**Hand-over note: wire-free robotic lawn mower**

I visited a firm that builds garden machines for a large tool brand. The brand reopens the price every year, so they want a mower at €360 ex works, without its charging station, that leaves room for cuts. They plan 100,000 a year.

The users have lawns of up to 1,200 m², often under trees or between houses, and many mow at dusk. Nobody is to bury a wire or put up a mast. The whole lawn must be cut within a ten-hour day, with 1.3 hours of mowing per charge at an average draw of 55 W. Slopes go up to 40%. Cutting height is set from the phone, from 35 to 90 mm. The strip left along a wall may be 60 mm at most, on one side of the mower.

It must fit a carton space of 750 x 500 x 310 mm and weigh no more than 15.5 kg. One person carries it, and the carrying point must hold 270 N. Any flap that the user opens must take a 50 N push while open.

It lives outdoors in sun, rain and wet clippings and gets hosed down: IP56. It must pass EN 50636-2-107, including the stop control, stopping when lifted, and access to the blades.

The charging station exists already. It gives 21 V at 3 A. Its sprung jaws close on a flat contact at each front corner, 162 mm above the ground and 110 to 130 mm from the centre line.

We are a plastics moulder with an assembly hall. Our largest press is 800 t. Assembly is by hand with electric screwdrivers, and we have no robot for laying sealant.

## Design

## What the lawn asks of the drive and the battery

I take 13.8 kg, or 135 N, as the working mass. On a 40% slope, with a rolling drag of a tenth of the load on grass, the push is 135 x (0.371 + 0.093) = 63 N.

A 200 mm cut at 0.58 m/s, four fifths of it useful, covers 334 m² an hour, or 434 m² per charge. 1,200 m² takes three runs. With two recharges of about 1.7 h at 3 A, that is some 7 h.

55 W for 1.3 h is 72 Wh. An 18 V, 5 Ah pack holds 90 Wh and uses four fifths of it.

## Choices that fix the layout

| Question | Chosen | Rejected, and why |
|---|---|---|
| Finding the way | 360° LiDAR and one camera | Satellite positioning needs open sky and usually a mast. Cameras alone are weak at dusk. |
| Drive | Two rear wheels, two front casters | Four driven wheels add two gearmotors, and the price is tight. |
| Wall strip | 200 mm disc on an arm that swings 40° | Fixed on the centre line it leaves 222 - 100 = 122 mm. A centred disc that leaves 60 mm would be 324 mm wide and need about 1.6 times the power. A fixed offset keeps the blades near one flank all the time. |
| Height setting | Lead screw with a flat worm gearmotor | An in-line gearmotor about 70 mm long, on a roof at 209.5 mm, reaches 280 mm, and the cover and the skin must still go over it. The flat one ends at 233 mm. |
| Keeping dry | One tub and one cover, with one seal between them | Separate boxes multiply seals and hand work. |

The LiDAR stands on the nose, tilted 14° forward, so that it sees the lawn ahead. The price is its view to the rear: the top surround hides everything below about 18°. A child sitting or lying behind it goes unseen, so the controller must let it back up only at a crawl, 0.1 m/s at most, with the disc braked. The model has neither this rule nor a tail sensor yet; both must be settled before release.

## Wheels and their shafts

The wheels are 222 mm across. Each needs 63 x 0.111 / 2 = 3.5 N m; the gearmotor gives 4 N m rated and 8 N m peak at 50 rpm. If one wheel has to push alone in a turn, it needs 7 N m.

The gearmotors lie across the tub. Their inner ends are 80 mm apart, and the 52 mm wide battery stands between them.

Each wheel runs on a 12 mm stainless shaft in two 6001 bearings. The tyre's middle is 21 mm outside the outer bearing's centre. A 200 N bump there gives 200 x 21 / 170 mm³ = 25 MPa. The swing arm uses the same shaft, bearings, seal and hub insert, so one turned part serves three joints.

## A cutter that lifts, floats and swings

The deck rides on two 8 mm rods and rests on a slider, so it can float up 12 mm over a bump. The Tr8x2 screw moves the blades from 30 to 100 mm. At the top, with the float used up, the shift motor reaches 202.5 mm; the well's roof is at 206 mm. The lift gives 100 N for a deck of roughly 2 kg.

The arm is 118 mm long. At 40° it carries the disc 118 x sin 40° = 76 mm to the left, which leaves 222 - 76 - 100 = 46 mm uncut. On a 40% slope, 1.2 kg at the spindle needs 0.52 N m to swing; the motor gives 2 N m.

Three pivoted blades run at 3,000 rpm on 0.15 N m, or 47 W. The guard's leading side is a comb with gaps of about 5 mm, and the blade tips stay about 5 mm inside it.

## Stopping it

The red key on top needs about 15 N. Two Hall switches under it work two separate channels, and each opens its own cut-off transistor and brakes the motors. When the mower is lifted, the caster stems drop 6 mm and their magnets leave two more switches. Raised by its rear handle, though, it keeps its casters loaded and its blades running, so the need to stop when lifted is missed. A lift by one side is missed as well: the switches act only when both casters hang, and either one must do. Before release the tail needs lift sensing too, which the model doesn't have. The rear axles are fixed and sealed; how they could drop a few millimetres, or what else could feel the lift, has to be worked out, and then tried on rough lawns for false stops.

Shorted motors alone would let the mower creep on a steep slope, and someone below could be hit. Each wheel's gearmotor therefore has a spring-applied brake behind its motor. On a 40% slope a wheel must hold 135 x 0.371 x 0.111 / 2 = 2.8 N m; the brake's 0.1 N m gives 6 N m through the 60:1 gears, about twice that. One brake alone isn't enough: the mower can swing round that wheel on its casters, so the controller must notice a failed one. The brakes are fed through the cut-off transistors, and close at every stop or when the power fails.

The bumper slides 12 mm against two springs of about 1.3 N/mm and trips after 2 mm, at roughly 27 N.

## Splitting the skin for an 800 t press

A single outer skin covers about 0.27 m². At 35 MPa in the mould that takes 960 t. The upper shell alone, with its large opening, is about 0.16 m² and takes 570 t. The tub and the cover are the largest, at about 0.18 m² and 640 t each. The surround, rear panel and bumper become pieces of their own, and each can have the plastic that it needs.

| Pieces | Material | Process and what it asks |
|---|---|---|
| Tub, handle, blade guard | PP-GF30 | Injection moulded; draft, slides for the tub's drive seats |
| Cover, bumper rail, hatch | PC-ABS | Injection moulded, the rail painted |
| Upper shell | ABS, painted against sun | Injection moulded, a slide on each side |
| Surround, fascia, trims, rear panel, wheel covers | ASA | Injection moulded in colour, no paint |
| Lid, light strip, tail strip, side bars | PC | Injection moulded |
| Swing arm, rims, caster forks, blade disc | PA6-GF30 | Injection moulded, the arm and rims round steel inserts |
| Tyres | TPU | Moulded over the rims |
| Axle housings, deck carriage | Aluminium A380 | Die cast, bearing seats machined |
| Heat spreader, LiDAR sink, motor cap | Aluminium A380 | Die cast, tumbled |
| Drive shafts | Stainless 303 | Turned, flats milled |
| Blades | Stainless 420 | Stamped, hardened, ground |
| Charging blades | Brass C260, nickel plated | Stamped flat |

Motors, LiDAR, camera, battery, processor module, bearings, shaft seals, lead screw, rods and connectors are bought.

## Seal and leads

The cover closes on a moulded 3 mm silicone cord, squeezed to 2.3 mm in a channel and held by 14 screws. A worker lays it in by hand, so no sealant robot is needed.

The camera, the two charging contacts, the light and the rain sensor plug into five sealed M8 sockets in the cover. The LiDAR's lead goes straight down through its foot and heat sink, inside two O-rings. The harness runs along the tub's right wall, clear of the well. The two deck leads hang in loops and pass the well's roof through split grommets.

## Building and servicing it

1. Build the deck and its tower upright on the foot, push them into the tub from below, and fit the lift motor from above.
2. Add drive units, casters and boards.
3. Lay the cord, plug in the cover's leads and screw the cover down.
4. Fit the nose and the handle, then the shell, built up aside.
5. Finish with bumper, wheels, guard, disc and battery.

Each blade comes off with one screw from below. The battery comes out through a hatch with four screws.

## Check against the brief

- **1,200 m² in ten hours:** about 7 h by the sum above; to be tested on real lawns.
- **No wire or mast, trees and dusk:** nothing to install; navigation to be tested.
- **1.3 h at 55 W:** the pack covers it. Sensors and computing take 12 W, the wheels about 13 W on the flat and holding their brakes open 2 W, which leaves 28 W for the disc. The average in thick grass is to be tested.
- **40% slope:** torque met, 3.5 of 4 N m; grip on wet grass to be tested.
- **Cutting height:** met, 30 to 100 mm for the 35 to 90 asked; the phone's app isn't in the model yet.
- **Wall strip:** 46 mm with the flank touching the wall, on the left only. The 60 mm limit leaves 14 mm for steering; whether the mower can keep to that is to be tested.
- **Size:** met, 666 x 444 x 279 mm in 750 x 500 x 310 mm.
- **Mass:** met, 13.8 of 15.5 kg.
- **Carrying, 270 N:** pulled upward, the handle levers on the tub's edge and loads each of its four screws with 270 x 35 / 6.8 / 4 = 350 N; to be tested.
- **Open lid, 50 N:** ribs under the surround's roof carry it; to be tested.
- **IP56:** to be tested.
- **Sun:** ASA and painted ABS suit it; the outer PC, PP and nylon need UV-stabilised grades, not named yet.
- **EN 50636-2-107:** missed, because a lift by the tail or one side leaves the blades running; the rest is to be tested. With the disc out, the blades are 46 mm from the left flank, which is the critical place for the foot probe.
- **Charging station:** met, contacts at 162 mm, reaching from 78 to 135 mm off the centre line.
- **100,000 a year:** moulded, cast and stamped pieces suit it; the hours of hand assembly have to be worked out.
- **€360:** not costed, which must be done before release. Two-wheel drive, the shared shaft, unpainted ASA and the single cover seal serve it; the two wheel brakes add to it.

Weak spots that remain:

- A full-speed knock carries ½ x 13.8 x 0.58² = 2.3 J and the bumper springs take about 0.45 J. A flange passes the rest to the tub, so the sensors must slow the mower first. This stays open until the slowing and the flange's strength are worked out.
- With its wheel brakes closed the mower can't be wheeled by hand; it has to be carried.
- Casters of 39 mm radius can't climb a square step as high as that.

design.py (build123d, millimetres) builds the pieces and their assembly, and ends with product, the parts list, where each made piece names the folder of its shop programs. Its other words: bodies: what moves as one, the first standing still; joins: how the copies of a body hold; joints: a tree, each at 0 in the pose drawn; stops: copies that meet at the end of a range; couples: gears, screws, belts and cables; rolls: how it runs on the floor; springs: their two ends; cables: drawn only; order: each copy with the way it comes from, and how far; show: about six seconds of the product at work; along: threaded on before the wire is fixed; yearly: how many are made in a year; spec: the ratings, loads, sizes and flows of such a product; drives: what moves each axis; tools: tool points with their payload; unit: two parts of one bought reducer or screw. Part 1 of 4:

FILE: design.py
"""Robotic lawn mower with LiDAR. The origin is on the ground under the rear axle; +x points to the rear, -y to the mower's left."""
import math
from functools import cache

from build123d import *
from build123d.topology.shape_core import SkipClean


def both(points):
    """Each place, and its twin on the other side of the mower."""
    return [(x, side * y) for x, y in points for side in (-1, 1)]


def oblong(x0, x1, y0, y1, r=None):
    return [(x, y) if r is None else (x, y, r) for x, y in ((x0, y0), (x1, y0), (x1, y1), (x0, y1))]


# ---- Walls and screws
WALL = 3.0  # large mouldings
THIN = 2.5  # trim and small mouldings
DRAFT = 1.0
FAR = 400  # a cut that runs clear of the piece
BIG, SMALL, TINY = 3.9, 2.9, 2.2  # thread-forming screws
PILOT = {BIG: 3.1, SMALL: 2.3, TINY: 1.75}
CLEAR = {BIG: 4.5, SMALL: 3.4, TINY: 2.6}
BOSS = {BIG: 8.4, SMALL: 6.6, TINY: 5.2}
BOARD = 1.6
CHAMFER = 0.8  # lead-in of rods, journals and their seats
MAGNET, BIG_MAGNET, GLUE_GAP = (6, 3), (10, 5), 0.15
MAGNET_SEAT = MAGNET[0] + GLUE_GAP

# ---- Upper shell: x, height on the centre line, crease y and z, edge y and z, bulge of the flank
SHELL_ROWS = [(-530, 160, 118, 150, 150, 140, 0), (-511, 174, 120, 165, 152, 153, 0.5), (-480, 191.5, 122, 180, 148, 168, 0.5),
              (-440, 208.5, 124, 199.5, 164, 174.5, 1), (-380, 228.5, 125, 222, 191, 178, 3), (-320, 241.5, 124, 236, 208, 178, 5),
              (-250, 250, 124, 245, 213, 176, 7), (-180, 255.5, 124, 249.5, 213, 178, 9), (-110, 259.5, 120, 252.5, 213, 181, 11),
              (-20, 263.5, 110, 257, 200, 204, 9), (45, 265.5, 98, 260, 185, 218, 8.5), (85, 263.5, 90, 258.5, 180, 226, 6), (125, 255, 85, 250, 180, 220, 6)]
SHOULDER_Z, PANEL_Y, PANEL_LEAN = 175, 213, 4  # the flat side panels
SHOULDER_BLEND = [(-328, 3), (-310, 6), (-288, 10), (-260, 13), (-225, 14), (-190, 14), (-160, 14), (-135, 14)]  # x, and how far the blend reaches from the corner
CONTOURS, SCORE_DEPTH = (4, 7.5, 11, 14.5), 0.45  # fine grooves round the surround's front corners
SHELL_PLAN = ([(-511, 0), (-507, 61), (-494.5, 107), (-467.5, 143.5), (-427, 170), (-376, 193), (-331, 206), (-288, PANEL_Y)], [(-288, PANEL_Y), (-112, PANEL_Y)],
              [(-112, PANEL_Y), (-106, 177)], [(-106, 177), (-22, 158), (42, 143), (85, 118), (104, 62), (108, 0)])
SHELL_EDGE = [(-540, 165), (-470, 166.5, 300), (-380, 172, 300), (-326, 173, 22), (-200, 58, 14), (-120, 58, 12), (-147, 179, 12), (-106, 221, 20), (-22, 234, 200), (130, 249)]
LEDGE_Z = 228  # the well that the surround stands in
LEDGE_OPENING, DRAIN, DRAIN_D = [(-268, -92, 25), (30, -84, 12), (30, 84, 12), (-268, 92, 25)], (-278, 0), 8
SURROUND_SCREWS, SURROUND_PILOTS = [(-302, 62), (-200, 115), (-62, 106), (40, 36)], (16, 29, 32, 33, 6.6)
SHELL_SCREWS, SHELL_SEAT_Z = [(-280, 176), (-178, 176)], 182
NOSE_SCREWS, DRIVER_HOLE = [(-487, 58)], 10  # a driver reaches them through the bumper
PANEL_SCREWS = [(at, z) for place, z in (((-42, 134), 225), ((48, 112), 233)) for at in both([place])]  # place and seat
RAIN_X, RAIN_SEAT_Z, RAIN_SCREW_Y, GUTTER = 83, 250.5, 15, (22, 1.2)  # length and depth
BAR_X, BAR_Z, BAR_LENGTH, BAR_PITCH, BAR_WINDOW = -235, 145.5, 74, 40, oblong(-14, 17, -3, 3, 1.5)
TRIM_SIDE = [(-130, 62), (-119.5, 62), (-118, 174, 14), (-72, 208), (-72, 220), (-108, 220), (-151, 176, 8)]
TRIM_SCREWS, TRIM_SEAT_Z = [(-112, 158), (-92, 156)], 212

# ---- Top surround, lid and stop key
SURROUND_FOOT = [(-336, 0), (-333, 49), (-318, 92), (-266, 120), (-205, 129), (-107, 122), (-7, 107), (31, 92), (46, 54), (51, 0)]
SURROUND_EDGE = [(-293, 0), (-290, 45), (-280, 81), (-243, 103), (-199, 111), (-108, 106), (-7, 95), (17, 82), (27, 47), (30, 0)]
SURROUND_EDGE_Z = [267, 267, 266, 265, 266, 267.5, 269, 269, 270, 270.5]
CROWN_ROWS = [(-345, 252, 5), (-290, 267, 4.5), (-248, 273, 6.5), (-170, 278, 9.5), (-80, 277, 8), (0, 273, 4), (60, 268, 2)]  # x, height, drop at y = 100
EAVE_PLAN = [(-290, 0), (-287, 45), (-277, 79), (-245, 98), (-215, 104)]
APRON_END_X, STRIP_Z = -236, (254.5, 261.5)
STRIP_SCREWS, STRIP_SEAT_Z = [(-273, 56)], 259.8
LID_PLAN = ([(-248, 0), (-247, 48), (-231, 79), (-189, 91), (-129, 92), (-78, 87)], [(-78, 87), (-74, 0)])
TRAY_Z = 259  # floor under the lid
HINGE, HINGE_Y, HINGE_PIN, LID_SWING = (-262, 262.5), 27, 5, 120  # the lid stays open past centre, with its front edge on the surround
NECK_WIDTH, NECK_R, NECK_ANGLE, NECK_SEAT, NECK_FLANGE, NECK_SCREWS = 28, (16.6, 21.6), -107, 2, (34.5, 3.5), [(29, 8)]  # from the hinge
CHEEK, LID_REST = 3, (-222, 68)
# Ribs under the surround's roof lead a push on the open lid from its edge, past the outer pin's slot, into the tray's wall
LID_STOP_RIBS = [((-278, 11), (-278, 43)), ((-278, 18), (-261, 56)), ((-271, 43), (-245, 58)), ((-278, 43), (-240, 72))]
LATCH, LATCH_Z = (-90, 72), 268
STOP_X, STOP_Z, STOP_TRAVEL = -5, (263, 279), 4
GRIP_X, GRIP_Y = range(-66, -33, 4), (67, 79, 91)  # fine grooves between the lid and the key
STOP_PLAN = [(-23, -68, 14), (-12, -83, 8), (12, -83, 8), (23, -68, 14), (23, 68, 14), (12, 83, 8), (-12, 83, 8), (-23, 68, 14)]
STOP_FLOOR_Z, STOP_POST_Y, STOP_MAGNET_Y, STOP_POST_Z, STOP_MAGNET_Z = 257, 58, 14, 250, 246

# ---- Nose: LiDAR, camera, fascia and charging blades
LIDAR_X, LIDAR_Z, LIDAR_TILT, DOME_D = -408, 228, 14, 44
COLLAR_PLAN = [(-441, -24, 6), (-441, 24, 6), (-402, 40, 12), (-376, 26, 10), (-376, -26, 10), (-402, -40, 12)]
COLLAR_FOOT_Z, COLLAR_SCREWS = 200, [(-404, 47)]
POD_X, POD_Z = (-515, -474), 167
POD_FACE = [(-39, 2, 6), (-24, -22.5, 6), (24, -22.5, 6), (39, 2, 6), (23, 21, 6), (-23, 21, 6)]
POD_RISE = 7  # its roof climbs to meet the shell
CAMERA_SCREW_Y, CAMERA_SEAT_X, CAMERA_FOOT = 23, -498, (-467, 12)
FASCIA_PLAN = [(-506.5, 0), (-502.5, 59), (-490, 104), (-463.5, 139), (-424, 163), (-375, 181), (-300, 197), (-260, 203)]
FASCIA_Z, FASCIA_END_X = (144.5, 161), -296
FASCIA_SCREWS = [(-468, 50), (-352, 171)]
BLADE_CONTACT = [(-480, 78, 3), (-509, 78, 8), (-496, 135, 4), (-459, 135, 3), (-459, 121, 3)]
CONTACT_HOUSING = [(-540, 60), (-470, 66), (-430, 130), (-450, 190), (-540, 190)]
CONTACT_THICK, CONTACT_SCREWS = 1.21, [(-486, 86), (-467, 124)]
TERMINAL, TERMINAL_THICK = (-480, 104), 0.8  # the charging lead's ring terminal is bolted to the blade

# ---- Bumper: ribbed band, grey rail and toothed lip
RAIL_Y, RAIL_Z, FLANK_LEAN, RAIL_BEVEL = 211, (66, 106), 9, 1.8
RAIL_FOOT = [(-527, 0), (-522, 68), (-507, 125), (-479, 166), (-435, 195), (-378, RAIL_Y)]
RAIL_TOP = [(-523, 0), (-517.5, 67), (-502, 121), (-474, 160), (-432, 188), (-378, RAIL_Y - 40 * math.tan(math.radians(FLANK_LEAN)))]
RAIL_PROFILE = [(-540, 66), (-206, 66), (-206, 78), (-268, 139), (-297, 139, 6), (-366, 106, 40), (-540, 106)]
GROOVES, GROOVE_PITCH, GROOVE_ANGLE = 11, 5.6, 24
GROOVE_FIELD = [(-376, 73), (-264, 73), (-254, 86), (-299, 129), (-362, 99), (-376, 99)]
BAND_FOOT = [(-520, 0), (-514.5, 66), (-499, 119), (-471.5, 157), (-430, 184.5), (-378, 198), (-290, 199.5), (-260, 199)]
BAND_TOP = [(-509, 0), (-505, 59), (-492, 105), (-465, 140), (-425, 164), (-375, 180), (-290, 192), (-260, 194)]
BAND_Z, BAND_END_X, RIB_PITCH = 143, -292, 6.5
LIP_Z, SKIRT_Z, TOOTH_PITCH = 55, 47, 16.5
LIP_PROFILE = [(-540, LIP_Z), (-360, LIP_Z, 4), (-349, SKIRT_Z, 4), (-260, SKIRT_Z, 4), (-232, 60), (-206, 62), (-206, 110), (-540, 110)]
BUMPER_SCREWS, FLANK_SCREWS = [(-499, 26), (-481, 107)], [(-338, 177)]
FLANGE_END_X = -400  # of the rail's flange under the band
RAIL_END_SCREWS = [(-213, 203)]  # behind the side panels they tie the rail's ends to the lip, against a knock on the flank
# The bumper slides back on its front posts and swings about either, so that a knock on a corner or a flank moves a magnet too
FRONT_POST, REAR_POST, BUMPER_POST_D, BUMPER_TRAVEL, BUMPER_YAW = (-467, 76), (-306, 171), 8.1, 12, 1.25
BUMPER_POSTS, POST_SHOULDER, FENDER_D = [FRONT_POST, REAR_POST], 12.6, 20
BUMPER_SPRING_Y, BUMPER_SPRING_X, BUMP_MAGNET, BUMPER_PLAY, BUFFER = 35, -476, (-464.2, 96), 0.5, (48, 12)

# ---- Rear panel: at each y, its side profile from the front of the wheel arch round to the hem
REAR_ROWS = [(0, [(-85, 248), (-30, 256), (20, 260), (62, 257), (93, 241), (120, 216), (131.5, 196), (135.6, 155), (137.8, 110), (139.4, 55)]),
             (55, [(-85, 248), (-30, 256), (20, 259), (60, 255), (89, 240), (117, 215), (129.7, 196), (134.2, 155), (136.6, 110), (138.2, 55)]),
             (102, [(-85, 236), (-30, 249), (15, 252), (52, 248), (81, 235), (110, 213), (124, 194), (131, 153), (133, 110), (134.5, 55)]),
             (130, [(-85, 222), (-30, 240), (12, 243), (47, 238), (75, 226), (101, 208), (116, 189), (127, 150), (130, 110), (132, 55)]),
             (152, [(-85, 207), (-30, 232), (10, 235), (44, 229), (70, 217), (94, 199), (109, 180), (124, 147), (128.5, 110), (130, 55)]),
             (174, [(-85, 203), (-30, 230), (10, 234), (43, 227), (68, 215), (91, 197), (107, 178), (123, 146), (127.5, 110), (129, 55)]),
             (198, [(-85, 203), (-30, 229.5), (10, 233.5), (43, 226.5), (68, 214.5), (91, 196.5), (106.5, 178), (122.5, 146), (127, 110), (128.5, 55)])]
REAR_PLAN = [(-72.5, -173.5), (45, -189, 200), (160, -189), (160, 189), (45, 189, 200), (-72.5, 173.5)]
REAR_HEM_Z = 73
HANDLE_ARCH = [(-116, 60), (116, 60), (108, 112, 60), (84, 147, 14), (-84, 147, 14), (-108, 112, 60)]
LOUVRES, LOUVRE_PITCH, LOUVRE_WIDTH, LOUVRE_Z = 24, 8.6, 4.6, (213, 235)
LOUVRE_FIELD, ARCH_BEVEL = (104, 209.5, 238, 1), (6, 2)  # half width, from z to z, and depth; width and depth
TILES, TILE_PITCH, TILE_Z, TILE_DEPTH = 8, 20, (162, 183), 0.7
TAIL_Z, TAIL_Y, TAIL_SCREWS = (191.5, 200.5), 146, [(98, 117)]
REAR_SCREWS = [(89, 142)]
HANDLE_X, HANDLE_Y, HANDLE_Z = 139, 92, (68, 98)
HANDLE_SCREWS, COMB_TEETH, COMB_Z = [(91.5, 28), (91.5, 78)], 9, 50

# ---- Wheels and casters
WHEEL_R, WHEEL_WIDTH, WHEEL_FACE_Y = 111, 56, 211
TYRE_R, RIM_R, COVER_R, LUGS, SPOKES = 95, 91, 87.5, 12, 5
STAR = [(-82, -15, 6), (-82, 15, 6), (-42, 49, 12)]  # one lobe of the cover's opening
PETAL = [(-53, 2, 3), (-27, 2, 9), (-19, -18, 9), (-38, -65, 2), (-52, -38, 20), (-68, -17, 2)]
WEB_Z, HOOK_R = -21, 71
CASTER_X, CASTER_Y, TRAIL, CASTER_R, CASTER_WIDTH = -396, 122, 28, 39, 38
STEM_D, STEM_Z, CASTER_DROP, AXLE_D = 7.9, (75, 139), 6, 6  # the stem is loose enough in its bushes to drop by its weight
TREAD, TYRE_FLANGE, FORK_TOP_Z, FORK_HALF, CASTER_TOWER_Z, STEM_SEAT = 7.5, (1.6, 2.2), 95, 23.5, 128, 7.83
TOWER_TOP_D, BUSH_BORE, BUSH_SEAT, TYRE_STRETCH = 15.9, 8.05, 10, 0.025  # both seats of a tower are reamed in one pass
STEM = STEM_D, 12, STEM_Z[1] - STEM_Z[0], 7, CASTER_TOWER_Z + 1 + CASTER_DROP - STEM_Z[0], 0.9  # shank, head, length; the clip's groove, place and thickness
AXLE = AXLE_D, 10, 2 * FORK_HALF + 3.5, 5, 2 * FORK_HALF + 0.2, 0.7

# ---- Chassis: a sealed tub and cover
TUB_PLAN = [(-445, -150, 50), (-156, -150, 30), (-124, -128, 30), (100, -128, 40), (100, 128, 40), (-124, 128, 30), (-156, 150, 30), (-445, 150, 50)]
FLANGE_Z, FLANGE, TUB_DRAFT, TUB_WALL = 165, 14, 1.5, 3.5
SEAL_D, SEAL_OUT, JOINT_Z = 3, 1.4, 167.3  # the cord, how far it lies outside the wall, and the cover's underside
COVER_SCREWS = [(-454.8, 62), (-437.3, 142.3), (-335, 159.8), (-230, 159.8), (-80, 137.8), (48, 137.8), (109.8, 45)]
NOSE_FLOOR_Z, DECK_FLOOR_Z, BAY_FLOOR_Z, STEP_X, BAY_X = 96, 134, 60, -358, (-52, 82)
WELL_PLAN = [(-291, -50, 45), (-250, -124, 36), (-178, -124, 30), (-138, -62, 20), (-60, -62, 10), (-60, 74, 10), (-165, 74, 30), (-291, 50, 45)]
WELL_Z = 206  # underside of the roof over the cutter
TUB_RIBS = ([(DECK_FLOOR_Z, (x, -148), (x, 148)) for x in (-335, -310)] + [(DECK_FLOOR_Z, (x, y0), (x, y1)) for x, y0, y1 in (
    (-250, 59.5, 148), (-215, 66, 148), (-180, 72.5, 148), (-120, 75.5, 127), (-85, 75.5, 126), (-120, -126.5, -63.5), (-85, -126, -63.5))]
            + [(BAY_FLOOR_Z, (x, side * y), (x, side * 124)) for x, y in ((-2, 30), (26, 30)) for side in (-1, 1)])  # floor, and from where to where
HARNESS_FORKS = [(x, y) for x in (-250, -180, -85) for y in (86, 108)]
DECK_GROMMETS = {"blade": (-192, 46), "shift": (-160, 22)}
BATTERY_X, BATTERY_SIZE, BATTERY_ROOF_Z, BATTERY_PAD = 18, (92, 52, 74), 137, (60, 30, 7)
PACK_PLUG_X, PACK_PLUG, PACK_PLUG_Z, PACK_PLUG_SCREW_Y = 56, (9, 17), (128, 146, 152), 14  # the pack plugs in as it is pushed home; nose, flange and top
HATCH_SCREWS, GASKET, GASKET_GAP = [(-16, 40), (52, 40)], 3, 2.1
SPREADER_X, SPREADER_OPENING, SPREADER_SCREWS = -400, (54, 88), [(-420, 55), (-380, 55)]
THERMAL_PAD, THERMAL_GAP, MODULE_Z = (24, 30, 1.5), 1.2, 1.5
COVER_PROFILE = [(-470, 150), (-470, 184), (-372, 184, 12), (-305, 217, 12), (62, 217, 6), (65, 188, 3), (120, 188), (120, 150)]
LIDAR_FOOT_Z, COVER_ROOF_Z, COVER_STEP_Z, LIDAR_SCREWS = 184, 217, 188, [(LIDAR_X - 11, 11), (LIDAR_X + 11, 11)]
LIDAR_SEAL = 44, 2  # an O-ring on each face of the heat sink goes round the screws and the lead
SINK_SIZE, SINK_FIN_Y = (58, 160, 3.5), range(34, 79, 7)
LIDAR_BASE_Z = LIDAR_FOOT_Z + SINK_SIZE[2]
COVER_RIBS = [(-110, 124), (-70, 124), (-10, 124), (30, 124)]  # x, and how far out
PLATEAU, PLATEAU_Z = [(-256, -76, 22), (20, -72, 12), (20, 72, 12), (-256, 76, 22)], 240
CONSOLE, CONSOLE_Z = [(-226, -60, 14), (-104, -60, 8), (-104, 60, 8), (-226, 60, 14)], 260
DISPLAY_X, DISPLAY_SIZE, KEYS_X = -184, (44, 66), -128
# Leads from outside end in plugs on the shut cover: the place of each sealed socket, and the heading of its lead
COVER_SOCKETS = {"camera": (-412, 92, LIDAR_FOOT_Z, 180), "left blade": (-392, -120, LIDAR_FOOT_Z, 180), "right blade": (-392, 120, LIDAR_FOOT_Z, 180),
                 "light": (-412, -92, LIDAR_FOOT_Z, 0), "rain": (82, 0, COVER_STEP_Z, 90)}
SOCKET_THREAD, SOCKET_Z, PLUG_Z, PLUG_REACH = 8, (-12, 9.5), (4.5, 15), 16  # M8 x 1 circular connectors, IEC 61076-2-104; heights from the roof
GROMMET_HOLE, TAIL_SLOT = 20, oblong(-115, -111, -6, 6, 1)  # a lead's plug passes the hole, and the keypad's flat tail the slot
DECK_CABLE, THIN_CABLE, SPEAKER, VENT = 5, 3, (-40, 100), (-40, -100)
SUPPLY_CABLE = 4  # to the compute board: four 22 AWG cores for 5 V and two thin ones for data
ANTENNA, ANTENNA_SIZE = (-280, -100), (14, 44, 0.8)

# ---- Boards: outline, screws, and the height of the face that lies on the bosses
MAIN_BOARD = oblong(-55, 48, -100, 100, 3), both([(-36, 78), (39, 78), (-8, 18)]), 149
SENSOR_WING = [(-439, 104, 3), (-408, 134, 3), (-380, 134, 3), (-380, 52, 3), (-420, 52, 3)]  # between the wings a hand reaches the compute board's sockets
SENSOR_BOARD = [(x, -y, r) for x, y, r in SENSOR_WING] + SENSOR_WING[::-1], both([(-428, 74), (-386, 98)]), 146
COMPUTE_BOARD = oblong(SPREADER_X - 25, SPREADER_X + 25, -42, 42, 3), both([(SPREADER_X - 20, 37), (SPREADER_X + 20, 37)]), 102
KEYPAD_HALF = [(-156, 50, 3), (-110, 50, 3), (-110, 9, 1), (-116, 9, 1)]  # the keypad's tail goes down through the notch
KEYPAD_BOARD = [(x, -y, r) for x, y, r in KEYPAD_HALF] + KEYPAD_HALF[::-1], both([(-151, 45), (-115, 45)]), 248
STOP_BOARD = oblong(STOP_X - 12, STOP_X + 12, -34, 34, 2), both([(STOP_X, 29)]), 234.5
LIGHT_BOARD = oblong(-281, -269.5, -61, 61, 2), both(STRIP_SCREWS), STRIP_SEAT_Z - 2
MAIN_SOCKETS = {"battery": (32, 0), "thermistor": (42, -3), "left wheel": (38, -50), "right wheel": (38, 50), "blade": (-38, 46), "shift": (-45, 17), "lift": (-45, -17), "light": (-47, 93),
                "keypad": (-48, -56), "stop": (-16, -93), "rain": (12, -93), "speaker": (28, -93), "charge": (3, 33), "sensors": (-8, 93), "compute": (-29, 93)}
NOSE_SOCKETS = {"camera": (-380, 15), "lidar": (-380, 0), "compute": (-380, -22), "antenna": (-408, 12), "sensors": (-386, 70)}
KEYPAD_SOCKETS, MODULE_SIZE = {"main": (-138, -28), "keys": (-123, 0), "display": (-149, 0)}, (32, 40)

# ---- Drive shaft, shared by both wheels and the swing arm; lengths count from the gearmotor's face
MOTOR_FACE_Y, GEARBOX_D, GEARBOX_SCREW_R, AXLE_SCREW, AXLE_FLANGE = 140, 52, 22, 28, 4.5
SHAFT_D, SHAFT_FLATS, SHAFT_COLLAR, SHAFT_HUB, SHAFT_ENDS, SHAFT_THREAD = 12, 9, (11.5, 18), (34, 50), (-8, 62), 8
SHAFT_COLLAR_D, SOCKET_MOUTH, THREAD_RELIEF = 15, 1.5, (6.2, 2.5)
FLAT_PLAY = 0.05  # both pairs of flats are milled so much under size
HUB_SEAT, HUB_PLAY, HUB_NIP = (10, 8.2), 0.06, 1  # across, and over the flats; the hub's insert is longer by the nip, so that the nut clamps it to the shoulder
INSERT_HEX, INSERT_COLLAR, INSERT_PROUD, INSERT_BOSS = 14, (17, 3), 0.3, 24  # the insert's faces stand proud, and no plastic is clamped
BEARING_D, BEARING_WIDTH, SEAL_BORE, HOUSING_LENGTH = 28, 8, 22, 33  # bearing 6001-2RS, lip seal 12 x 22 x 5
BEARING_SEAT, MOTOR_PILOT, BEARING_FLOOR = BEARING_D - 0.02, BEARING_D - 0.06, SHAFT_COLLAR[1] + BEARING_WIDTH
PILOT_LENGTH, PILOT_SEAL, PILOT_SEAL_SEAT, LEAD_IN = SHAFT_COLLAR[0] - BEARING_WIDTH - 0.2, (BEARING_D, 1.5), (31.9, 1.15), 0.4  # the bearings keep 0.2 of end float

# ---- Cutting deck: heights count from the blades' underside
CUT_HEIGHT, CUT_RANGE, FLOAT, SWING = 60, (30, 100), 12, 40
PIVOT_X, ARM_LENGTH, TOWER, ROD_Y, ROD_D, ROD_Z = -114, 118, 36, 36, 8, (51.5, 213.5)
TOWER_X, DISC_X, ROD_SEATS = PIVOT_X + TOWER, PIVOT_X - ARM_LENGTH, (ROD_D - 0.06, ROD_D + 0.15)  # tight in the foot, and sliding in the roof
ROD_END_PLAY = 1  # under the floor of the roof's socket
LEAD, LEAD_D, JOURNAL_D = 2, 8, 5  # Tr8 x 2
THRUST_BEARING, LEAD_SEAL, ROOF_Z = (JOURNAL_D, 16, 5), (LEAD_D, 14, 4), WELL_Z + TUB_WALL  # the screw hangs in a 625-2RS, flush with the well's roof
BELLOWS_D, BELLOWS_FOLDS, CUFF, CUFF_BORE, BELLOWS_TOP_Z = 23, 12, 4, 11.6, 198
FOOT_SCREWS, LIFT_SCREWS, LIFT_EAR_Z = [(-38, 60), (-18, 60)], [(TOWER_X + 4, 21), (TOWER_X - 24, 21)], 218
SLIDER_Z, PLATFORM_Z, BUSHING_D, BUSHING_LENGTH, FLOAT_POST, LIFT_STOP_Y = (30, 44), 67, 15, 45, (-14, 47), 20
NUT_Z, NUT_D, NUT_FLANGE, NUT_SCREW_R, NUT_CUFF_Z, NUT_CUP_D = 70, 12, (26, 3.5), 9.6, (62, 76), 30.4  # the lower bellows folds up into the cup under the nut
BELLOWS_LENGTH = CUT_HEIGHT + NUT_CUFF_Z[0] - BAY_FLOOR_Z
HOME_MAGNET, HOME_MAGNET_Z = (8, 58), 49  # at the top of the lift it lies level with a Hall switch on the main board
SHIFT_SCREWS = [(0, -24), (-22, 22), (21, 22)]
ARM_HALF, ARM_TOP_Z, SHIFT_STOP, SHIFT_STOP_Z = (12, 24), 56, (8, 24, 5), 24  # the arm's half width at hub and cup; from where to where a stop lies along it, and how thick it is
ARM_DRAINS, ARM_DRAIN_D, GUARD_DRAIN_D = [(-22, 4), (-52, -7), (-76, 9)], 6, 5  # each bay of the arm drains through the guard's roof
CUP_Z, CUP_BORE, CUP_BOSS_R, SPINDLE_SCREW_R, MOTOR_LENGTH = (19, 70), 59, 39.2, 22, 46
CAP_THICK, CAP_FINS, CAP_FIN_Z, CAP_SEAL, CAP_PAD = 3.5, 16, 20, (60, 2), (26, 54, 2.5)
GUARD_R, GUARD_LEAD, GUARD_TIP_Z, GUARD_RIB = 113, (5, 160), -4, 2.5  # its roof stands out toward the side that leads
GUARD_BORE, GUARD_SKIRT, GUARD_RAMP, COMB_ANGLES, SKIRT_END = 104.8, 2.8, 45, range(60, 269, 4), 24
DISC_R, DISC_SEAT_Z, BLADE_GAP = 85, 7, 1.3
HUB_D, HUB_LENGTH, HUB_PILOT, HUB_SCREW_R, SPINDLE_D = 34, 10, (14, 2.5), 12, 8
SPINDLE_TIP = DISC_SEAT_Z - HUB_PILOT[1] - CUP_Z[0] - WALL  # from the motor's face
CUT_D, BLADES, BLADE_SIZE, BLADE_EYE, BLADE_HOLE, BLADE_BEVEL = 200, 3, (35, 18, 0.76), 9, 5.9, 20
RIM_INSERT, ARM_INSERT = Pos(0, 0, MOTOR_FACE_Y + SHAFT_HUB[0] - WHEEL_FACE_Y), Pos(0, 0, PLATFORM_Z - SHAFT_HUB[1])
BLADE_PIVOT_R = round(math.sqrt(CUT_D ** 2 - BLADE_SIZE[1] ** 2) / 2 - BLADE_SIZE[0] + BLADE_EYE, 1)
BUMPER_SPRING = dict(wire=1.0, outer=10, active_coils=9, free_length=38, fitted_length=30)
STOP_SPRING = dict(wire=0.8, outer=11.5, active_coils=4, free_length=26, fitted_length=STOP_Z[1] - THIN - STOP_FLOOR_Z)


# ---- Shapes that the pieces are built from
SkipClean.clean = False  # merging faces after every cut breaks small holes in leaning walls


def tan(degrees):
    return math.tan(math.radians(degrees))


def polar(r, degrees, about=(0, 0)):
    return about[0] + r * math.cos(math.radians(degrees)), about[1] + r * math.sin(math.radians(degrees))


@cache
def curvatures(knots, values):
    h = [b - a for a, b in zip(knots, knots[1:])]
    rate = [(b - a) / d for a, b, d in zip(values, values[1:], h)]
    bend = [0.0] * len(knots)
    for _ in range(20):
        for i in range(1, len(knots) - 1):
            bend[i] = (6 * (rate[i] - rate[i - 1]) - h[i - 1] * bend[i - 1] - h[i] * bend[i + 1]) / (2 * (h[i - 1] + h[i]))
    return bend


def through(knots, values, t):
    """The value at t on the natural cubic spline through values at knots."""
    bend = curvatures(tuple(knots), tuple(values))
    i = max(0, min(len(knots) - 2, sum(k <= t for k in knots) - 1))
    h = knots[i + 1] - knots[i]
    a, b = (knots[i + 1] - t) / h, (t - knots[i]) / h
    return a * values[i] + b * values[i + 1] + ((a ** 3 - a) * bend[i] + (b ** 3 - b) * bend[i + 1]) * h ** 2 / 6


def faired(run, steps=3):
    """Close points on a smooth curve through a run of the right-hand half, square to the centre line where it meets it."""
    if len(run) == 2:
        return list(run)
    twin = [(p[0], -p[1], *p[2:]) for p in run]
    head, tail = twin[:0:-1] * (run[0][1] == 0), twin[-2::-1] * (run[-1][1] == 0)
    whole = head + list(run) + tail
    knots = [0]
    for a, b in zip(whole, whole[1:]):
        knots.append(knots[-1] + math.dist(a[:2], b[:2]))
    own = knots[len(head):len(head) + len(run)]
    places = [a + (b - a) * k / steps for a, b in zip(own, own[1:]) for k in range(steps)] + [own[-1]]
    return [tuple(through(knots, column, t) for column in zip(*whole)) for t in places]


def ring(runs, z=None, out=0.0):
    """A half outline, as runs of points at height z, moved outward by out."""
    runs = [[Vector(p[0], p[1], p[2] if z is None else z) for p in faired(run)] for run in runs]
    return [[p + way * out for p, way in zip(run, ways)] for run, ways in zip(runs, outward(runs))]


def outward(runs):
    """For each point of a half outline, the level move that takes its sides 1 mm outward."""
    points = [p for run in runs for p in run[:-1]] + [runs[-1][-1]]
    sides = [Vector(a.Y - b.Y, b.X - a.X, 0).normalized() for a, b in zip(points, points[1:])]
    twin = lambda side, p: Vector(side.X, -side.Y, 0) if abs(p.Y) < 1e-6 else side
    sides = [twin(sides[0], points[0]), *sides, twin(sides[-1], points[-1])]
    ways = [(a + b) / (1 + a.dot(b)) for a, b in zip(sides, sides[1:])]
    starts = [sum(len(run) - 1 for run in runs[:k]) for k in range(len(runs))]
    return [ways[k:k + len(run)] for k, run in zip(starts, runs)]


def ring_wire(runs, like):
    """The whole closed outline of a half one; like gives the spacing, which all rings of a body share."""
    def whole(half):
        flip = lambda run: [Vector(p.X, -p.Y, p.Z) for p in run[::-1]]
        if len(half) == 1 and abs(half[0][-1].Y) < 1e-6:
            k = len(half[0]) * 2 // 3
            half = [half[0][:k + 1], half[0][k:]]
        nose, rest = flip(half[0])[:-1] + half[0], half[1:]
        if rest and abs(rest[-1][-1].Y) < 1e-6:
            return [nose, *rest[:-1], rest[-1] + flip(rest[-1])[1:], *(flip(run) for run in rest[-2::-1])]
        return [nose, *rest, [half[-1][-1], flip(half[-1])[0]], *(flip(run) for run in rest[::-1])]
    edges = []
    for run, model in zip(whole(runs), whole(like)):
        lengths = [sum((b - a).length for a, b in zip(model[:k], model[1:k + 1])) for k in range(len(model))]
        edges.append(Edge.make_line(*run) if len(run) == 2 else Edge.make_spline(run, parameters=lengths))
    return Wire(edges)


def walled(rings, inset=0.0):
    """The body whose sides run straight from ring to ring, bottom to top, or the room that a wall of inset leaves in it."""
    moved = [[list(run) for run in r] for r in rings]
    for k, r in enumerate(rings):
        for i, ways in enumerate(outward(r)):
            for j, way in enumerate(ways):
                level = way.normalized()
                rises = [b[i][j] - a[i][j] for a, b in zip(rings, rings[1:])][max(k - 1, 0):k + 1]
                faces = [Vector(v.Z, -v.dot(level)).normalized() for v in rises]
                mitre = Vector(1 / faces[0].X, 0) if len(faces) == 1 else (faces[0] + faces[1]) / (1 + faces[0].dot(faces[1]))
                moved[k][i][j] -= (way * mitre.X + Vector(0, 0, mitre.Y)) * inset
    return Solid.make_loft([ring_wire(r, rings[0]) for r in moved], ruled=True)


def upright(runs, z0, z1, draft, inset=0.0, at=None):
    """A drafted body on a smooth outline that is true at height at; a positive draft narrows upward."""
    at = z0 if at is None else at
    return walled([ring(runs, z, (at - z) * tan(draft) - inset) for z in (z0, z1)])


def stepped(runs, levels):
    """A body on a smooth outline that is set in by so much at each level (z, inset)."""
    return walled([ring(runs, z, -inset) for z, inset in levels])


def under(surface, us, vs, inset, way):
    """All that lies behind a smooth surface (u, v -> point), or behind a wall of inset under it."""
    def point(u, v):
        here = surface(u, v)
        normal = (surface(u + 0.01, v) - here).cross(surface(u, v + 0.01) - here).normalized()
        return here + normal * math.copysign(1, normal.dot(Vector(way))) * inset
    return Solid.extrude(Face.make_surface_from_array_of_points([[point(u, v) for v in vs] for u in us], tol=0.05), way)


def rounded(corners, inset=0.0):
    """A closed outline through corners (u, v, radius), moved inward by inset."""
    points = [Vector(c[0], c[1]) for c in corners]
    turn = math.copysign(1, sum(a.cross(b).Z for a, b in zip(points, points[1:] + points[:1])))
    bends = []
    for k, (c, p) in enumerate(zip(corners, points)):
        a, b = (p - points[k - 1]).normalized(), (points[(k + 1) % len(points)] - p).normalized()
        bend = math.copysign(1, a.cross(b).Z)
        left = Vector(-a.Y - b.Y, a.X + b.X) / (1 + a.dot(b))
        p = p + left * inset * turn
        r = max(c[2] - inset * turn * bend, 0.3) if len(c) > 2 else 0
        back = r * abs(a.cross(b).Z) / (1 + a.dot(b))
        bends.append((p - a * back, p + (left - left.normalized()) * r * bend, p + b * back))
    edges = []
    for (start, middle, end), following in zip(bends, bends[1:] + bends[:1]):
        edges += [Edge.make_three_point_arc(start, middle, end)] * 1 if (start - end).length > 1e-6 else []
        edges.append(Edge.make_line(end, following[0]))
    return Wire(edges)


def block(corners, z0, z1, draft=0.0, inset=0.0):
    """A body on an outline that is true at z0, and narrows toward z1 by the draft."""
    if not draft:
        return Solid.extrude(Face(rounded(corners, inset).moved(Pos(0, 0, z0))), (0, 0, z1 - z0))
    return Solid.make_loft([rounded(corners, inset + abs(z - z0) * tan(draft)).moved(Pos(0, 0, z)) for z in (z0, z1)], ruled=True)


def box(x0, x1, y0, y1, z0, z1):
    return block(oblong(x0, x1, y0, y1), z0, z1)


def sideways(profile, inset=0.0, y=(-FAR, FAR)):
    """A side profile (x, z, radius), drawn across the mower."""
    return block(profile, -y[1], -y[0], inset=inset).moved(Rot(90, 0, 0))


def lengthways(profile, x0, x1, draft=0.0, inset=0.0):
    """A cross profile (y, z, radius), drawn along the mower."""
    return block(profile, x0, x1, draft, inset).moved(Plane.YZ.location)


def peg(at, z0, z1, d, draft=0.0):
    """A round body on z, d across at z0, that narrows toward z1 by the draft."""
    plane, length = Plane((*at, z0), x_dir=(0.6, 0.8, 0), z_dir=(0, 0, math.copysign(1, z1 - z0))), abs(z1 - z0)
    return Solid.make_cone(d / 2, d / 2 - length * tan(draft), length, plane) if draft else Solid.make_cylinder(d / 2, length, plane)


def turned(profile):
    """A body of revolution about z, from its half section (r, z, radius)."""
    return Solid.revolve(Face(rounded(profile)).moved(Rot(90, 0, 0)), 360, Axis.Z)


def boss(at, seat, root, screw):
    """A screw boss from its seat to the wall that carries it."""
    return peg(at, seat, root, BOSS[screw], -0.6)


def pilot(at, seat, floor, screw):
    """The cored hole of a thread-forming screw."""
    return peg(at, seat, floor, PILOT[screw], 0.55)


def rib(a, b, z0, z1, thick=2.0):
    """A drafted rib from a to b, thick at its root z0."""
    across = Vector(a[1] - b[1], b[0] - a[0]).normalized() * thick / 2
    return block([(p[0] + s * across.X, p[1] + s * across.Y) for p, s in ((a, 1), (b, 1), (b, -1), (a, -1))], z0, z1, 0.6)


def score(points):
    """A fine V groove along points on a surface that looks up."""
    sections = []
    for p, a, b in zip(points, points[:1] + points, points[1:] + points[-1:]):
        across = Vector(a.Y - b.Y, b.X - a.X).normalized() * 2
        sections.append(Wire.make_polygon([p - Vector(0, 0, SCORE_DEPTH), p + across + Vector(0, 0, 1.2), p - across + Vector(0, 0, 1.2)]))
    return Solid.make_loft(sections)


def twins(shape):
    """A feature of the right side, and its mirror image."""
    return [shape, shape.mirror(Plane.XZ)]


def around(shape, count, start=0.0):
    return [shape.moved(Rot(0, 0, start + 360 * k / count)) for k in range(count)]


def cut(*shapes):
    add(list(shapes), mode=Mode.SUBTRACT, clean=False)


def double_d(d, flats, z0, z1, play=0.0):
    """A flatted end of a drive shaft, or with play its socket."""
    half = (flats + play) / 2
    return peg((0, 0), z0, z1, d + play) & block(oblong(-10, 10, -half, half), z0, z1)


def hexagon(flats, z0, z1):
    return block([polar(flats / math.sqrt(3), a) for a in range(0, 360, 60)], z0, z1)


def lead_in_bore(at, mouth, floor, d, lead_in=CHAMFER):
    """A bore with a chamfer at its mouth."""
    r, way = d / 2, math.copysign(1, floor - mouth)
    return turned([(0, mouth), (r + lead_in, mouth), (r, mouth + way * lead_in), (r, floor), (0, floor)]).moved(Pos(*at))


def ring_groove(o_ring, z, way=1):
    """The groove of an O-ring in a face at z, which squeezes it by a quarter."""
    bore, cord = o_ring
    return sleeve(bore - 0.3 * cord, bore + 2.4 * cord, z, z + way * 0.75 * cord)


def sleeve(bore, outside, z0, z1):
    return turned(oblong(bore / 2, outside / 2, z0, z1))


# ---- Upper shell
def shell_z(x, y):
    """Height of the shell's top: a crown, and a flank that falls away from a soft crease."""
    xs, *columns = zip(*SHELL_ROWS)
    centre, crease_y, crease_z, edge_y, edge_z, bulge = (through(xs, column, x) for column in columns)
    t = (abs(y) - crease_y) / (edge_y - crease_y)
    crown = centre - (centre - crease_z) * (abs(y) / crease_y) ** 2.3
    flank = crease_z + (edge_z - crease_z) * t + 4 * bulge * (t if t < 0 else t * (1 - t) if t < 1 else 1 - t)
    return min(crown, flank) - max(6 - abs(crown - flank), 0) ** 3 / 216


@cache
def shell_top(inset=0.0):
    half = [22, 44, 64, 82, 97, 109, 119, 128, 137, 147, 159, 173, 188, 203, 218, 233]
    return under(lambda x, y: Vector(x, y, shell_z(x, y)), range(-528, 125, 21), [-y for y in half[::-1]] + [0] + half, inset, (0, 0, -FAR))


def shoulder_blend(inset=0.0):
    """What the blend takes off the corner between the right flank and its side panel."""
    xs, ys = zip(*faired(SHELL_PLAN[0])[-7:])
    sections = []
    for x, reach in SHOULDER_BLEND:
        y = plan = through(xs, ys, x) if x < xs[-1] else PANEL_Y
        for _ in range(4):
            y = plan - (shell_z(x, y) - SHOULDER_Z) * tan(PANEL_LEAN)
        corner = Vector(x, y, shell_z(x, y))
        up, down = (Vector(x, y - reach / 1.4, shell_z(x, y - reach / 1.4)) - corner).normalized(), Vector(0, tan(PANEL_LEAN), -1).normalized()
        half = math.radians(180 - up.get_angle(down)) / 2
        out = -(up + down).normalized()
        corner -= out * inset / math.cos(half)
        ends = [corner + way * reach + out * 0.25 for way in (up, down)]
        sections.append(Wire([Edge.make_three_point_arc(ends[0], corner - out * reach * math.tan(half / 2), ends[1]), *Wire.make_polygon([ends[1], ends[1] + out * 9, ends[0] + out * 9, ends[0]], False).edges()]))
    return Solid.make_loft(sections)


@cache
def shell_body(inset=0.0):
    return (upright(SHELL_PLAN, 30 - inset, 290, PANEL_LEAN, inset, at=SHOULDER_Z) & shell_top(inset)).cut(*twins(shoulder_blend(inset)))


def below_shell(rise=0.0, edge=SHELL_EDGE):
    return sideways([*edge, (edge[-1][0], 0), (edge[0][0], 0)], -rise)


def surround_well(inset=0.0):
    """The well in the shell, or with a negative inset the outside of its wall."""
    return upright([SURROUND_FOOT], LEDGE_Z + inset, 285, -0.7, inset - 0.4)


def on_panel(side):
    """The place of a side bar: x along the mower, z out of the side panel."""
    y = PANEL_Y + (SHOULDER_Z - BAR_Z) * tan(PANEL_LEAN)
    return Pos(BAR_X, side * y, BAR_Z) * Rot(-side * (90 - PANEL_LEAN), 0, 0)


def bar_pins(side):
    return [peg((x, 0), -WALL - 1, 16, CLEAR[TINY] + 0.2, -DRAFT).moved(Pos(BAR_X, side * (PANEL_Y + (SHOULDER_Z - BAR_Z) * tan(PANEL_LEAN)), BAR_Z) * Rot(-side * 90, 0, 0))
            for x in (-BAR_PITCH / 2, BAR_PITCH / 2)]


def pod_hull(inset=0.0, x=POD_X):
    """The camera pod: a hexagon that widens, and whose roof climbs, toward the shell."""
    def section(at):
        t = (at - POD_X[0]) / (POD_X[1] - POD_X[0])
        face = [(y, POD_Z + z + POD_RISE * t * (z > 10), r) for y, z, r in POD_FACE]
        return rounded(face, inset - 0.6 * t).moved(Plane.YZ.offset(at).location)
    return Solid.make_loft([section(at) for at in x], ruled=True)


def pod_way():
    """Lets the shell come down over the pod's shoulders."""
    return block(oblong(POD_X[0] - 5, POD_X[1] + 0.4, -38.6, 38.6), POD_Z + 2, 150, -2)


def shell_bosses():
    """Place, seat height and screw of each boss under the shell."""
    rows = ((SHELL_SCREWS, SHELL_SEAT_Z, BIG), (NOSE_SCREWS, FASCIA_Z[1], BIG), (TRIM_SCREWS, TRIM_SEAT_Z, SMALL), ([(RAIN_X, RAIN_SCREW_Y)], RAIN_SEAT_Z, SMALL))
    return [(at, z, screw) for places, z, screw in rows for at in both(places)] + [(at, z, SMALL) for at, z in PANEL_SCREWS]


def panel_bevel():
    """What the bevel takes off the free edges of the right side panel."""
    edge = [(-345, 190), *SHELL_EDGE[4:6], (-149.5, 190)]
    lean = Pos(0, PANEL_Y, SHOULDER_Z) * Rot(90 + PANEL_LEAN, 0, 0) * Pos(0, -SHOULDER_Z, 0)
    kept = Solid.make_loft([rounded(edge, inset).moved(Pos(0, 0, depth)) for inset, depth in ((-2, 2.3), (9, -0.5))], ruled=True)
    return (box(-340, -100, 40, SHOULDER_Z + 8, -0.4, 2.2) - kept).moved(lean)


def shell_details():
    """The contour grooves, and the gutter that drains the rain sensor."""
    contours = [score([Vector(p.X, p.Y, shell_z(p.X, p.Y)) for p in ring([SURROUND_FOOT], 0, out)[0][3:9]]) for out in CONTOURS]
    (length, deep), x = GUTTER, RAIN_X + 4
    gutter = block(oblong(0, length, -6, 6, 3), -deep, 3, -40).moved(Pos(x, 0, shell_z(x, 0)) * Rot(0, 5, 0))
    return [gutter, *[groove for right in contours for groove in twins(right)]]


def shell_moulding():
    feet = shell_bosses()
    with BuildPart() as shell:
        add(shell_body())
        cut(shell_body(WALL).cut(surround_well(-THIN), *[boss(at, z, 280, screw) for at, z, screw in feet]))
        cut(below_shell().cut(*[peg(at, z - 1, 280, 12) for at, z, screw in feet], upright([SURROUND_FOOT], 220, 280, 0, -8)))
        cut(surround_well(), *twins(panel_bevel()), pod_hull(-0.5, (POD_X[0] - 5, POD_X[1] + 0.5)), pod_way(), block(COLLAR_PLAN, 190, 240, -DRAFT, -0.6),
            block(oblong(RAIN_X - 6, RAIN_X + 6, -8, 8, 2), 255, 270, -DRAFT))
        cut(*bar_pins(1), *bar_pins(-1), *shell_details())
        cut(block(LEDGE_OPENING, LEDGE_Z + 1, LEDGE_Z - 4, DRAFT), *[peg(at, LEDGE_Z + 1, LEDGE_Z - 4, CLEAR[BIG]) for at in both(SURROUND_SCREWS)],
            *[pilot(at, z, shell_z(*at) - WALL - 1, screw) for at, z, screw in feet])
    return shell.part


def make_upper_shell():
    moulded = shell_moulding()
    with BuildPart() as shell:
        add(moulded)
        cut(peg(DRAIN, LEDGE_Z + 1, LEDGE_Z - 4, DRAIN_D))
    return shell.part


def make_side_bar():
    half = BAR_LENGTH / 2
    foot, crest = oblong(-half, half, -6.5, 6.5, 4), oblong(-half + 9, half - 4, -5, 5, 3)
    screws = [(-BAR_PITCH / 2, 0), (BAR_PITCH / 2, 0)]
    body = lambda inset: Solid.make_loft([rounded(plan, inset + less).moved(Pos(0, 0, z)) for plan, less, z in ((foot, 0, 0), (foot, 0.2, 2.5 - inset / 2), (crest, 0, 7 - inset))], ruled=True)
    with BuildPart() as bar:
        add(body(0))
        cut(body(1.6))
        add([boss(at, 0, 6, TINY) for at in screws])
        cut(*[pilot(at, 0, 6, TINY) for at in screws], block(BAR_WINDOW, 6.6, 8, -10))
    return bar.part


def trim_body(inset=0.0):
    """The slope and the upright of the right slotted trim."""
    return lengthways([(140, 40), (215.5, 40), (206, 178.5, 10), (168, 216.5), (140, 216.5)], -170, -50, inset=inset)


def make_right_trim():
    with BuildPart() as trim:
        add(trim_body())
        cut(trim_body(THIN), box(-180, -40, 130, 170, 0, 230))
        add(sideways(TRIM_SIDE), mode=Mode.INTERSECT)
        add(block([(-119, 150, 4), (-84, 150, 4), (-84, 173.5), (-110, 173.5), (-119, 164, 4)], TRIM_SEAT_Z, TRIM_SEAT_Z - THIN))
        slots = [(-142 + 5.8 * k, 201.5 - 5 * k, 182 + 5 * k) for k in range(6)]
        cut(*[block(oblong(x, x + 21 + k, y - 1.3, y + 1.3, 1), z - 7, z + 7, -0.6) for k, (x, y, z) in enumerate(slots)],
            *[peg(at, TRIM_SEAT_Z + 1, TRIM_SEAT_Z - 4, CLEAR[SMALL]) for at in TRIM_SCREWS])
    return trim.part


def make_left_trim():
    with BuildPart() as trim:
        add(make_right_trim())
        mirror(about=Plane.XZ, mode=Mode.REPLACE)
    return trim.part


# ---- Top surround, lid, light strip and stop key
def crown_z(x, y):
    xs, heights, drops = zip(*CROWN_ROWS)
    return through(xs, heights, x) - through(xs, drops, x) * (y / 100) ** 2


@cache
def crown(inset=0.0):
    return under(lambda x, y: Vector(x, y, crown_z(x, y)), range(-345, 61, 27), range(-140, 141, 35), inset, (0, 0, -120))


def eave(inset=0.0):
    return upright([EAVE_PLAN], 220, 300, 3, inset, at=STRIP_Z[1])

@cache
def surround_body(inset=0.0):
    foot = ring([SURROUND_FOOT], 0, -0.3)[0]
    foot = [Vector(p.X, p.Y, shell_z(p.X, p.Y) + 0.8) for p in foot]
    edge = ring([[(*p, z) for p, z in zip(SURROUND_EDGE, SURROUND_EDGE_Z)]])[0]
    past = [a + (b - a) * 1.45 for a, b in zip(foot, edge)]
    level = lambda points, z, out: [[Vector(p.X, p.Y, z) + way * out for p, way in zip(points, outward([points])[0])]]
    body = walled([level(foot, 215 - inset, 0.55), [foot], [past], level(past, 305, -1)], inset) & crown(inset)
    rim = [a + (b - a) * -0.25 + Vector(0, 0, 3.2) for a, b in zip(foot, edge)]
    apron = walled([level(rim, 205, 1), [[Vector(p.X, p.Y, f.Z - 0.8) for p, f in zip(rim, foot)]], level(past, STRIP_Z[0] + 3, 0)])
    scoop = box(-360, APRON_END_X + inset, -150, 150, 225, 295).cut(apron.moved(Pos(0, 0, -1.08 * inset)), eave(inset))
    return body - scoop


def lid_pocket(inset=0.0):
    """The tray under the lid and the finger ramp behind it, or with a negative inset the outside of their walls."""
    ramp = sideways([(-90, 264.5), (-62, 264.5), (-34, 275), (-34, 295), (-90, 295)], inset)
    finger = block(oblong(-100, -30, -62, 62, 6), 255, 290, -8, inset) & ramp
    plan = [[(x - 1.3 * (x < -240), y) for x, y in run] for run in LID_PLAN]  # room for the lid's front edge to swing
    return upright(plan, TRAY_Z + inset, 292, -DRAFT, inset - 0.8, at=270).fuse(finger)


def stop_pocket(inset=0.0):
    return block([(STOP_X + x, y, r) for x, y, r in STOP_PLAN], STOP_FLOOR_Z + inset, 290, -DRAFT, inset - 0.6)


def strip_window(inset=0.0):
    return lengthways(oblong(-130, 130, *STRIP_Z), APRON_END_X - 3 - inset, -330, -0.6, inset) - eave(THIN + 1.5)


def surround_hem(rise=0.0):
    return sideways([(-360, 232), (-260, 233.5), (70, 256), (70, 200), (-360, 200)], -rise)


def cheek_places():
    """The ribs in whose slots the hinge pins lie, one at each side of a hinge arm."""
    return [arm + side * (NECK_WIDTH / 2 + 0.5 + CHEEK / 2) for arm in (-HINGE_Y, HINGE_Y) for side in (-1, 1)]


def neck_way():
    """The opening through which the right hinge arm swings."""
    hx, way = HINGE[0], NECK_WIDTH / 2 + 0.9
    return block(oblong(hx + 7, hx + 38, HINGE_Y - way, HINGE_Y + way), TRAY_Z - 4, crown_z(hx + 9, HINGE_Y + way) - THIN - 0.3, 0.6)


def make_top_surround():
    (hx, hz), r = HINGE, HINGE_PIN / 2 + 0.15
    feet = [(at, LEDGE_Z, BIG) for at in both(SURROUND_SCREWS)] + [(at, STRIP_SEAT_Z, TINY) for at in both(STRIP_SCREWS)]
    posts = both([(STOP_X, STOP_POST_Y)])
    with BuildPart() as surround:
        add(surround_body())
        cheeks = [block(oblong(hx - 17, hx + 11, y - CHEEK / 2, y + CHEEK / 2), STRIP_SEAT_Z + 0.6, 280, -0.6) for y in cheek_places()]
        ribs = [part for a, b in LID_STOP_RIBS for part in twins(rib(a, b, 272, STRIP_SEAT_Z + 0.6, 2.7))]
        room = surround_body(THIN).cut(lid_pocket(-THIN), stop_pocket(-THIN), *cheeks, *ribs, *[boss(at, z, 285, screw) for at, z, screw in feet]).fuse(
            surround_hem().cut(*[boss(at, z, 285, screw) for at, z, screw in feet]))
        cut(room)
        cut(lid_pocket(), stop_pocket(), *[groove for x in GRIP_X for groove in twins(score([Vector(x, y, crown_z(x, y)) for y in GRIP_Y]))])
        add([peg(at, STOP_FLOOR_Z - 1, STOP_POST_Z, 13, DRAFT) for at in posts] + [peg(at, TRAY_Z - 1, LATCH_Z, 10, DRAFT) for at in both([LATCH])])
        add([rib((x, y - 5), (x, y + 5), TRAY_Z - 1, crown_z(x, abs(y) + 5) - WALL - 0.3, 2.2) for x, y in both([LID_REST])])
        cut(strip_window(), block(CONSOLE, TRAY_Z + 1, TRAY_Z - 4, DRAFT, -1), *twins(neck_way()),
            *[sideways([(hx - r - 0.1, STRIP_SEAT_Z), (hx + r + 0.1, STRIP_SEAT_Z), (hx + r, hz + r, r - 0.1), (hx - r, hz + r, r - 0.1)], y=(y - CHEEK / 2 - 0.6, y + CHEEK / 2 + 0.6)) for y in cheek_places()],
            *[peg(at, STOP_POST_Z - 1, STOP_FLOOR_Z + 1, 8.5, -0.5) for at in posts], *[peg(at, STOP_FLOOR_Z + 1, STOP_FLOOR_Z - 4, 11) for at in both([(STOP_X, STOP_MAGNET_Y)])],
            *[peg(at, LATCH_Z, LATCH_Z - MAGNET[1], MAGNET_SEAT) for at in both([LATCH])], *[peg(at, TRAY_Z - 4, 263, 5.4, DRAFT) for at in both([LATCH])],
            *[pilot(at, z, z + depth, screw) for (at, z, screw), depth in zip(feet, [deep for deep in SURROUND_PILOTS for _ in 'LR'])])
    return surround.part


def on_hinge(side):
    return Pos(HINGE[0], side * HINGE_Y, HINGE[1])


def neck_holes():
    return [peg(at, NECK_SEAT, -12, CLEAR[SMALL], -DRAFT) for at in both(NECK_SCREWS)]


def make_hinge_arm():
    """A gooseneck that swings the lid's front edge over the surround; the origin is on the hinge."""
    (inner, outer), (reach, thick), half, eye = NECK_R, NECK_FLANGE, HINGE_PIN / 2, 2.9
    beside = lambda r, side: polar(r, NECK_ANGLE + side * math.degrees(math.asin(half / r)))
    level = lambda r, z: (math.sqrt(r * r - z * z), z)
    with BuildPart() as arm:
        with BuildSketch(Plane.XZ) as side:
            with BuildLine():
                Line(beside(eye, 1), beside(inner, 1))
                ThreePointArc(beside(inner, 1), polar(inner, -45), level(inner, NECK_SEAT))
                Polyline(level(inner, NECK_SEAT), (reach, NECK_SEAT), (reach, NECK_SEAT - thick), level(outer, NECK_SEAT - thick))
                ThreePointArc(level(outer, NECK_SEAT - thick), polar(outer, -45), beside(outer, -1))
                Line(beside(outer, -1), beside(eye, -1))
                ThreePointArc(beside(eye, -1), polar(eye, NECK_ANGLE + 180), beside(eye, 1))
            make_face()
            for at, radius in ((beside(inner, 1), 2), (beside(outer, -1), 6.5), (level(outer, NECK_SEAT - thick), 2)):
                fillet(side.vertices().sort_by_distance(at)[0], radius)
        extrude(amount=NECK_WIDTH / 2, taper=0.6, both=True)
        add(twins(peg((0, 0), NECK_WIDTH / 2 - 1, NECK_WIDTH / 2 + 0.5 + CHEEK, HINGE_PIN, 0.6).moved(Rot(-90, 0, 0))))
        cut(*neck_holes())
    return arm.part


def make_lid():
    seat, heel = HINGE[1] + NECK_SEAT, HINGE[0] + NECK_R[0] + 2
    screws = both([(HINGE[0] + x, HINGE_Y + y) for x, y in both(NECK_SCREWS)])
    with BuildPart() as lid:
        add(upright(LID_PLAN, 255, 290, DRAFT, at=270) & crown())
        ribs = [rib((heel, y - NECK_WIDTH / 2), (heel, y + NECK_WIDTH / 2), 280, seat) for y in (-HINGE_Y, HINGE_Y)] + [rib((heel, y), (x, y), 280, seat + 0.5) for x, y in screws]
        cut(crown(WALL).cut(*[peg(at, LATCH_Z, 285, 10, -DRAFT) for at in both([LATCH])], *[boss(at, seat, 285, SMALL) for at in screws], *ribs))
        cut(peg((0, 0), -100, 100, 2 * NECK_R[0] - 0.6).moved(Pos(HINGE[0], 0, HINGE[1]) * Rot(-90, 0, 0)))  # lets its edge swing past the surround's
        cut(*[peg(at, LATCH_Z, LATCH_Z + MAGNET[1], MAGNET_SEAT) for at in both([LATCH])], *[pilot(at, seat, seat + 7, SMALL) for at in screws])
    return lid.part


def make_light_strip():
    z0, z1 = STRIP_Z[0] + 0.3, STRIP_Z[1] - 0.3
    with BuildPart() as strip:
        add(upright([EAVE_PLAN], z0, z1, 8, -2.4) - upright([EAVE_PLAN], z0 - 1, z1 + 1, DRAFT, 1.8))
        y = HINGE_Y + NECK_WIDTH / 2 + 0.7
        add(twins(block([(-287.3, y), (HINGE[0] + 5, y, 2), (HINGE[0] + 5, 62, 2), (-284.3, 62)], STRIP_SEAT_Z, STRIP_SEAT_Z - 2)))  # these tabs close the hinge's outer slots
        cut(box(APRON_END_X - 3.4, 0, -150, 150, 240, 280), *[peg(at, z1, z0, CLEAR[TINY]) for at in both(STRIP_SCREWS)])
    return strip.part


def stop_body(inset=0.0):
    z0, z1 = STOP_Z
    levels = ((z0 - inset, 0), (z1 - 4.5 - inset * 0.4, 0.4), (z1 - inset, 4.5 - inset * 0.6))
    return Solid.make_loft([rounded(STOP_PLAN, inset + less).moved(Pos(0, 0, z)) for z, less in levels], ruled=True)


def make_stop_key():
    top, posts, magnets = STOP_Z[1] - THIN, both([(0, STOP_POST_Y)]), both([(0, STOP_MAGNET_Y)])
    with BuildPart() as key:
        add(stop_body())
        cut(stop_body(THIN))
        add([peg(at, STOP_POST_Z, top + 1, 7.8, -0.5) for at in posts] + [peg(at, STOP_MAGNET_Z, top + 1, 9, -0.5) for at in magnets])
        add([*twins(rib((0, 84), (0, STOP_POST_Y + 9), top + 1, top - 7, 1.6) & stop_body(1)), rib((0, -48), (0, 48), top + 1, top - 7, 1.6)])
        add([rib((-23, y), (23, y), top + 1, STOP_FLOOR_Z + STOP_TRAVEL, 1.9) & stop_body(1).fuse(box(-18, 18, -50, 50, 250, 270)) for y in (-36, 36)])
        cut(*[pilot(at, STOP_POST_Z, top - 1, BIG) for at in posts], *[peg(at, STOP_MAGNET_Z, STOP_MAGNET_Z + MAGNET[1], MAGNET_SEAT) for at in magnets],
            *[peg(at, STOP_MAGNET_Z + MAGNET[1], top, 4.8, 0.5) for at in magnets])
    return key.part


# ---- LiDAR collar, camera pod, fascia and charging blades
def lidar_place():
    return Pos(LIDAR_X, 0, LIDAR_Z) * Rot(0, -LIDAR_TILT, 0)


def collar_body(inset=0.0):
    slope = Plane((LIDAR_X, 0, shell_z(LIDAR_X, 0) + 0.5 - inset * 0.3), x_dir=(1, 0, tan(18.5)), z_dir=(-tan(18.5), 0, 1))
    skirt = block(COLLAR_PLAN, COLLAR_FOOT_Z - inset, 240, 0.6, inset)
    foot = [((x - LIDAR_X) * 1.05, y, r) for x, y, r in COLLAR_PLAN]
    top = [(-27, -14, 13), (-27, 14, 13), (4, 30, 24), (27, 15, 16), (27, -15, 16), (4, -30, 24)]
    facets = Solid.make_loft([rounded(foot, inset * 1.3 - 4).moved(slope.location * Pos(0, 0, -4)), rounded(top, inset * 0.7).moved(lidar_place() * Pos(0, 0, 1.5 - inset))], ruled=True)
    return skirt & facets.fuse(Solid.extrude(Face(rounded(foot, inset * 1.3 - 4).moved(slope.location * Pos(0, 0, -4))), (0, 0, -60)))


def make_lidar_collar():
    with BuildPart() as collar:
        add(collar_body())
        add(twins(block(oblong(-410, -398, 34, 52, 3), COLLAR_FOOT_Z, COLLAR_FOOT_Z + THIN)))
        cut(collar_body(2), peg((LIDAR_X, 0), 215, 245, DOME_D + 6.5, -DRAFT), *[peg(at, COLLAR_FOOT_Z - 1, COLLAR_FOOT_Z + 4, 3.4) for at in both(COLLAR_SCREWS)])
    return collar.part
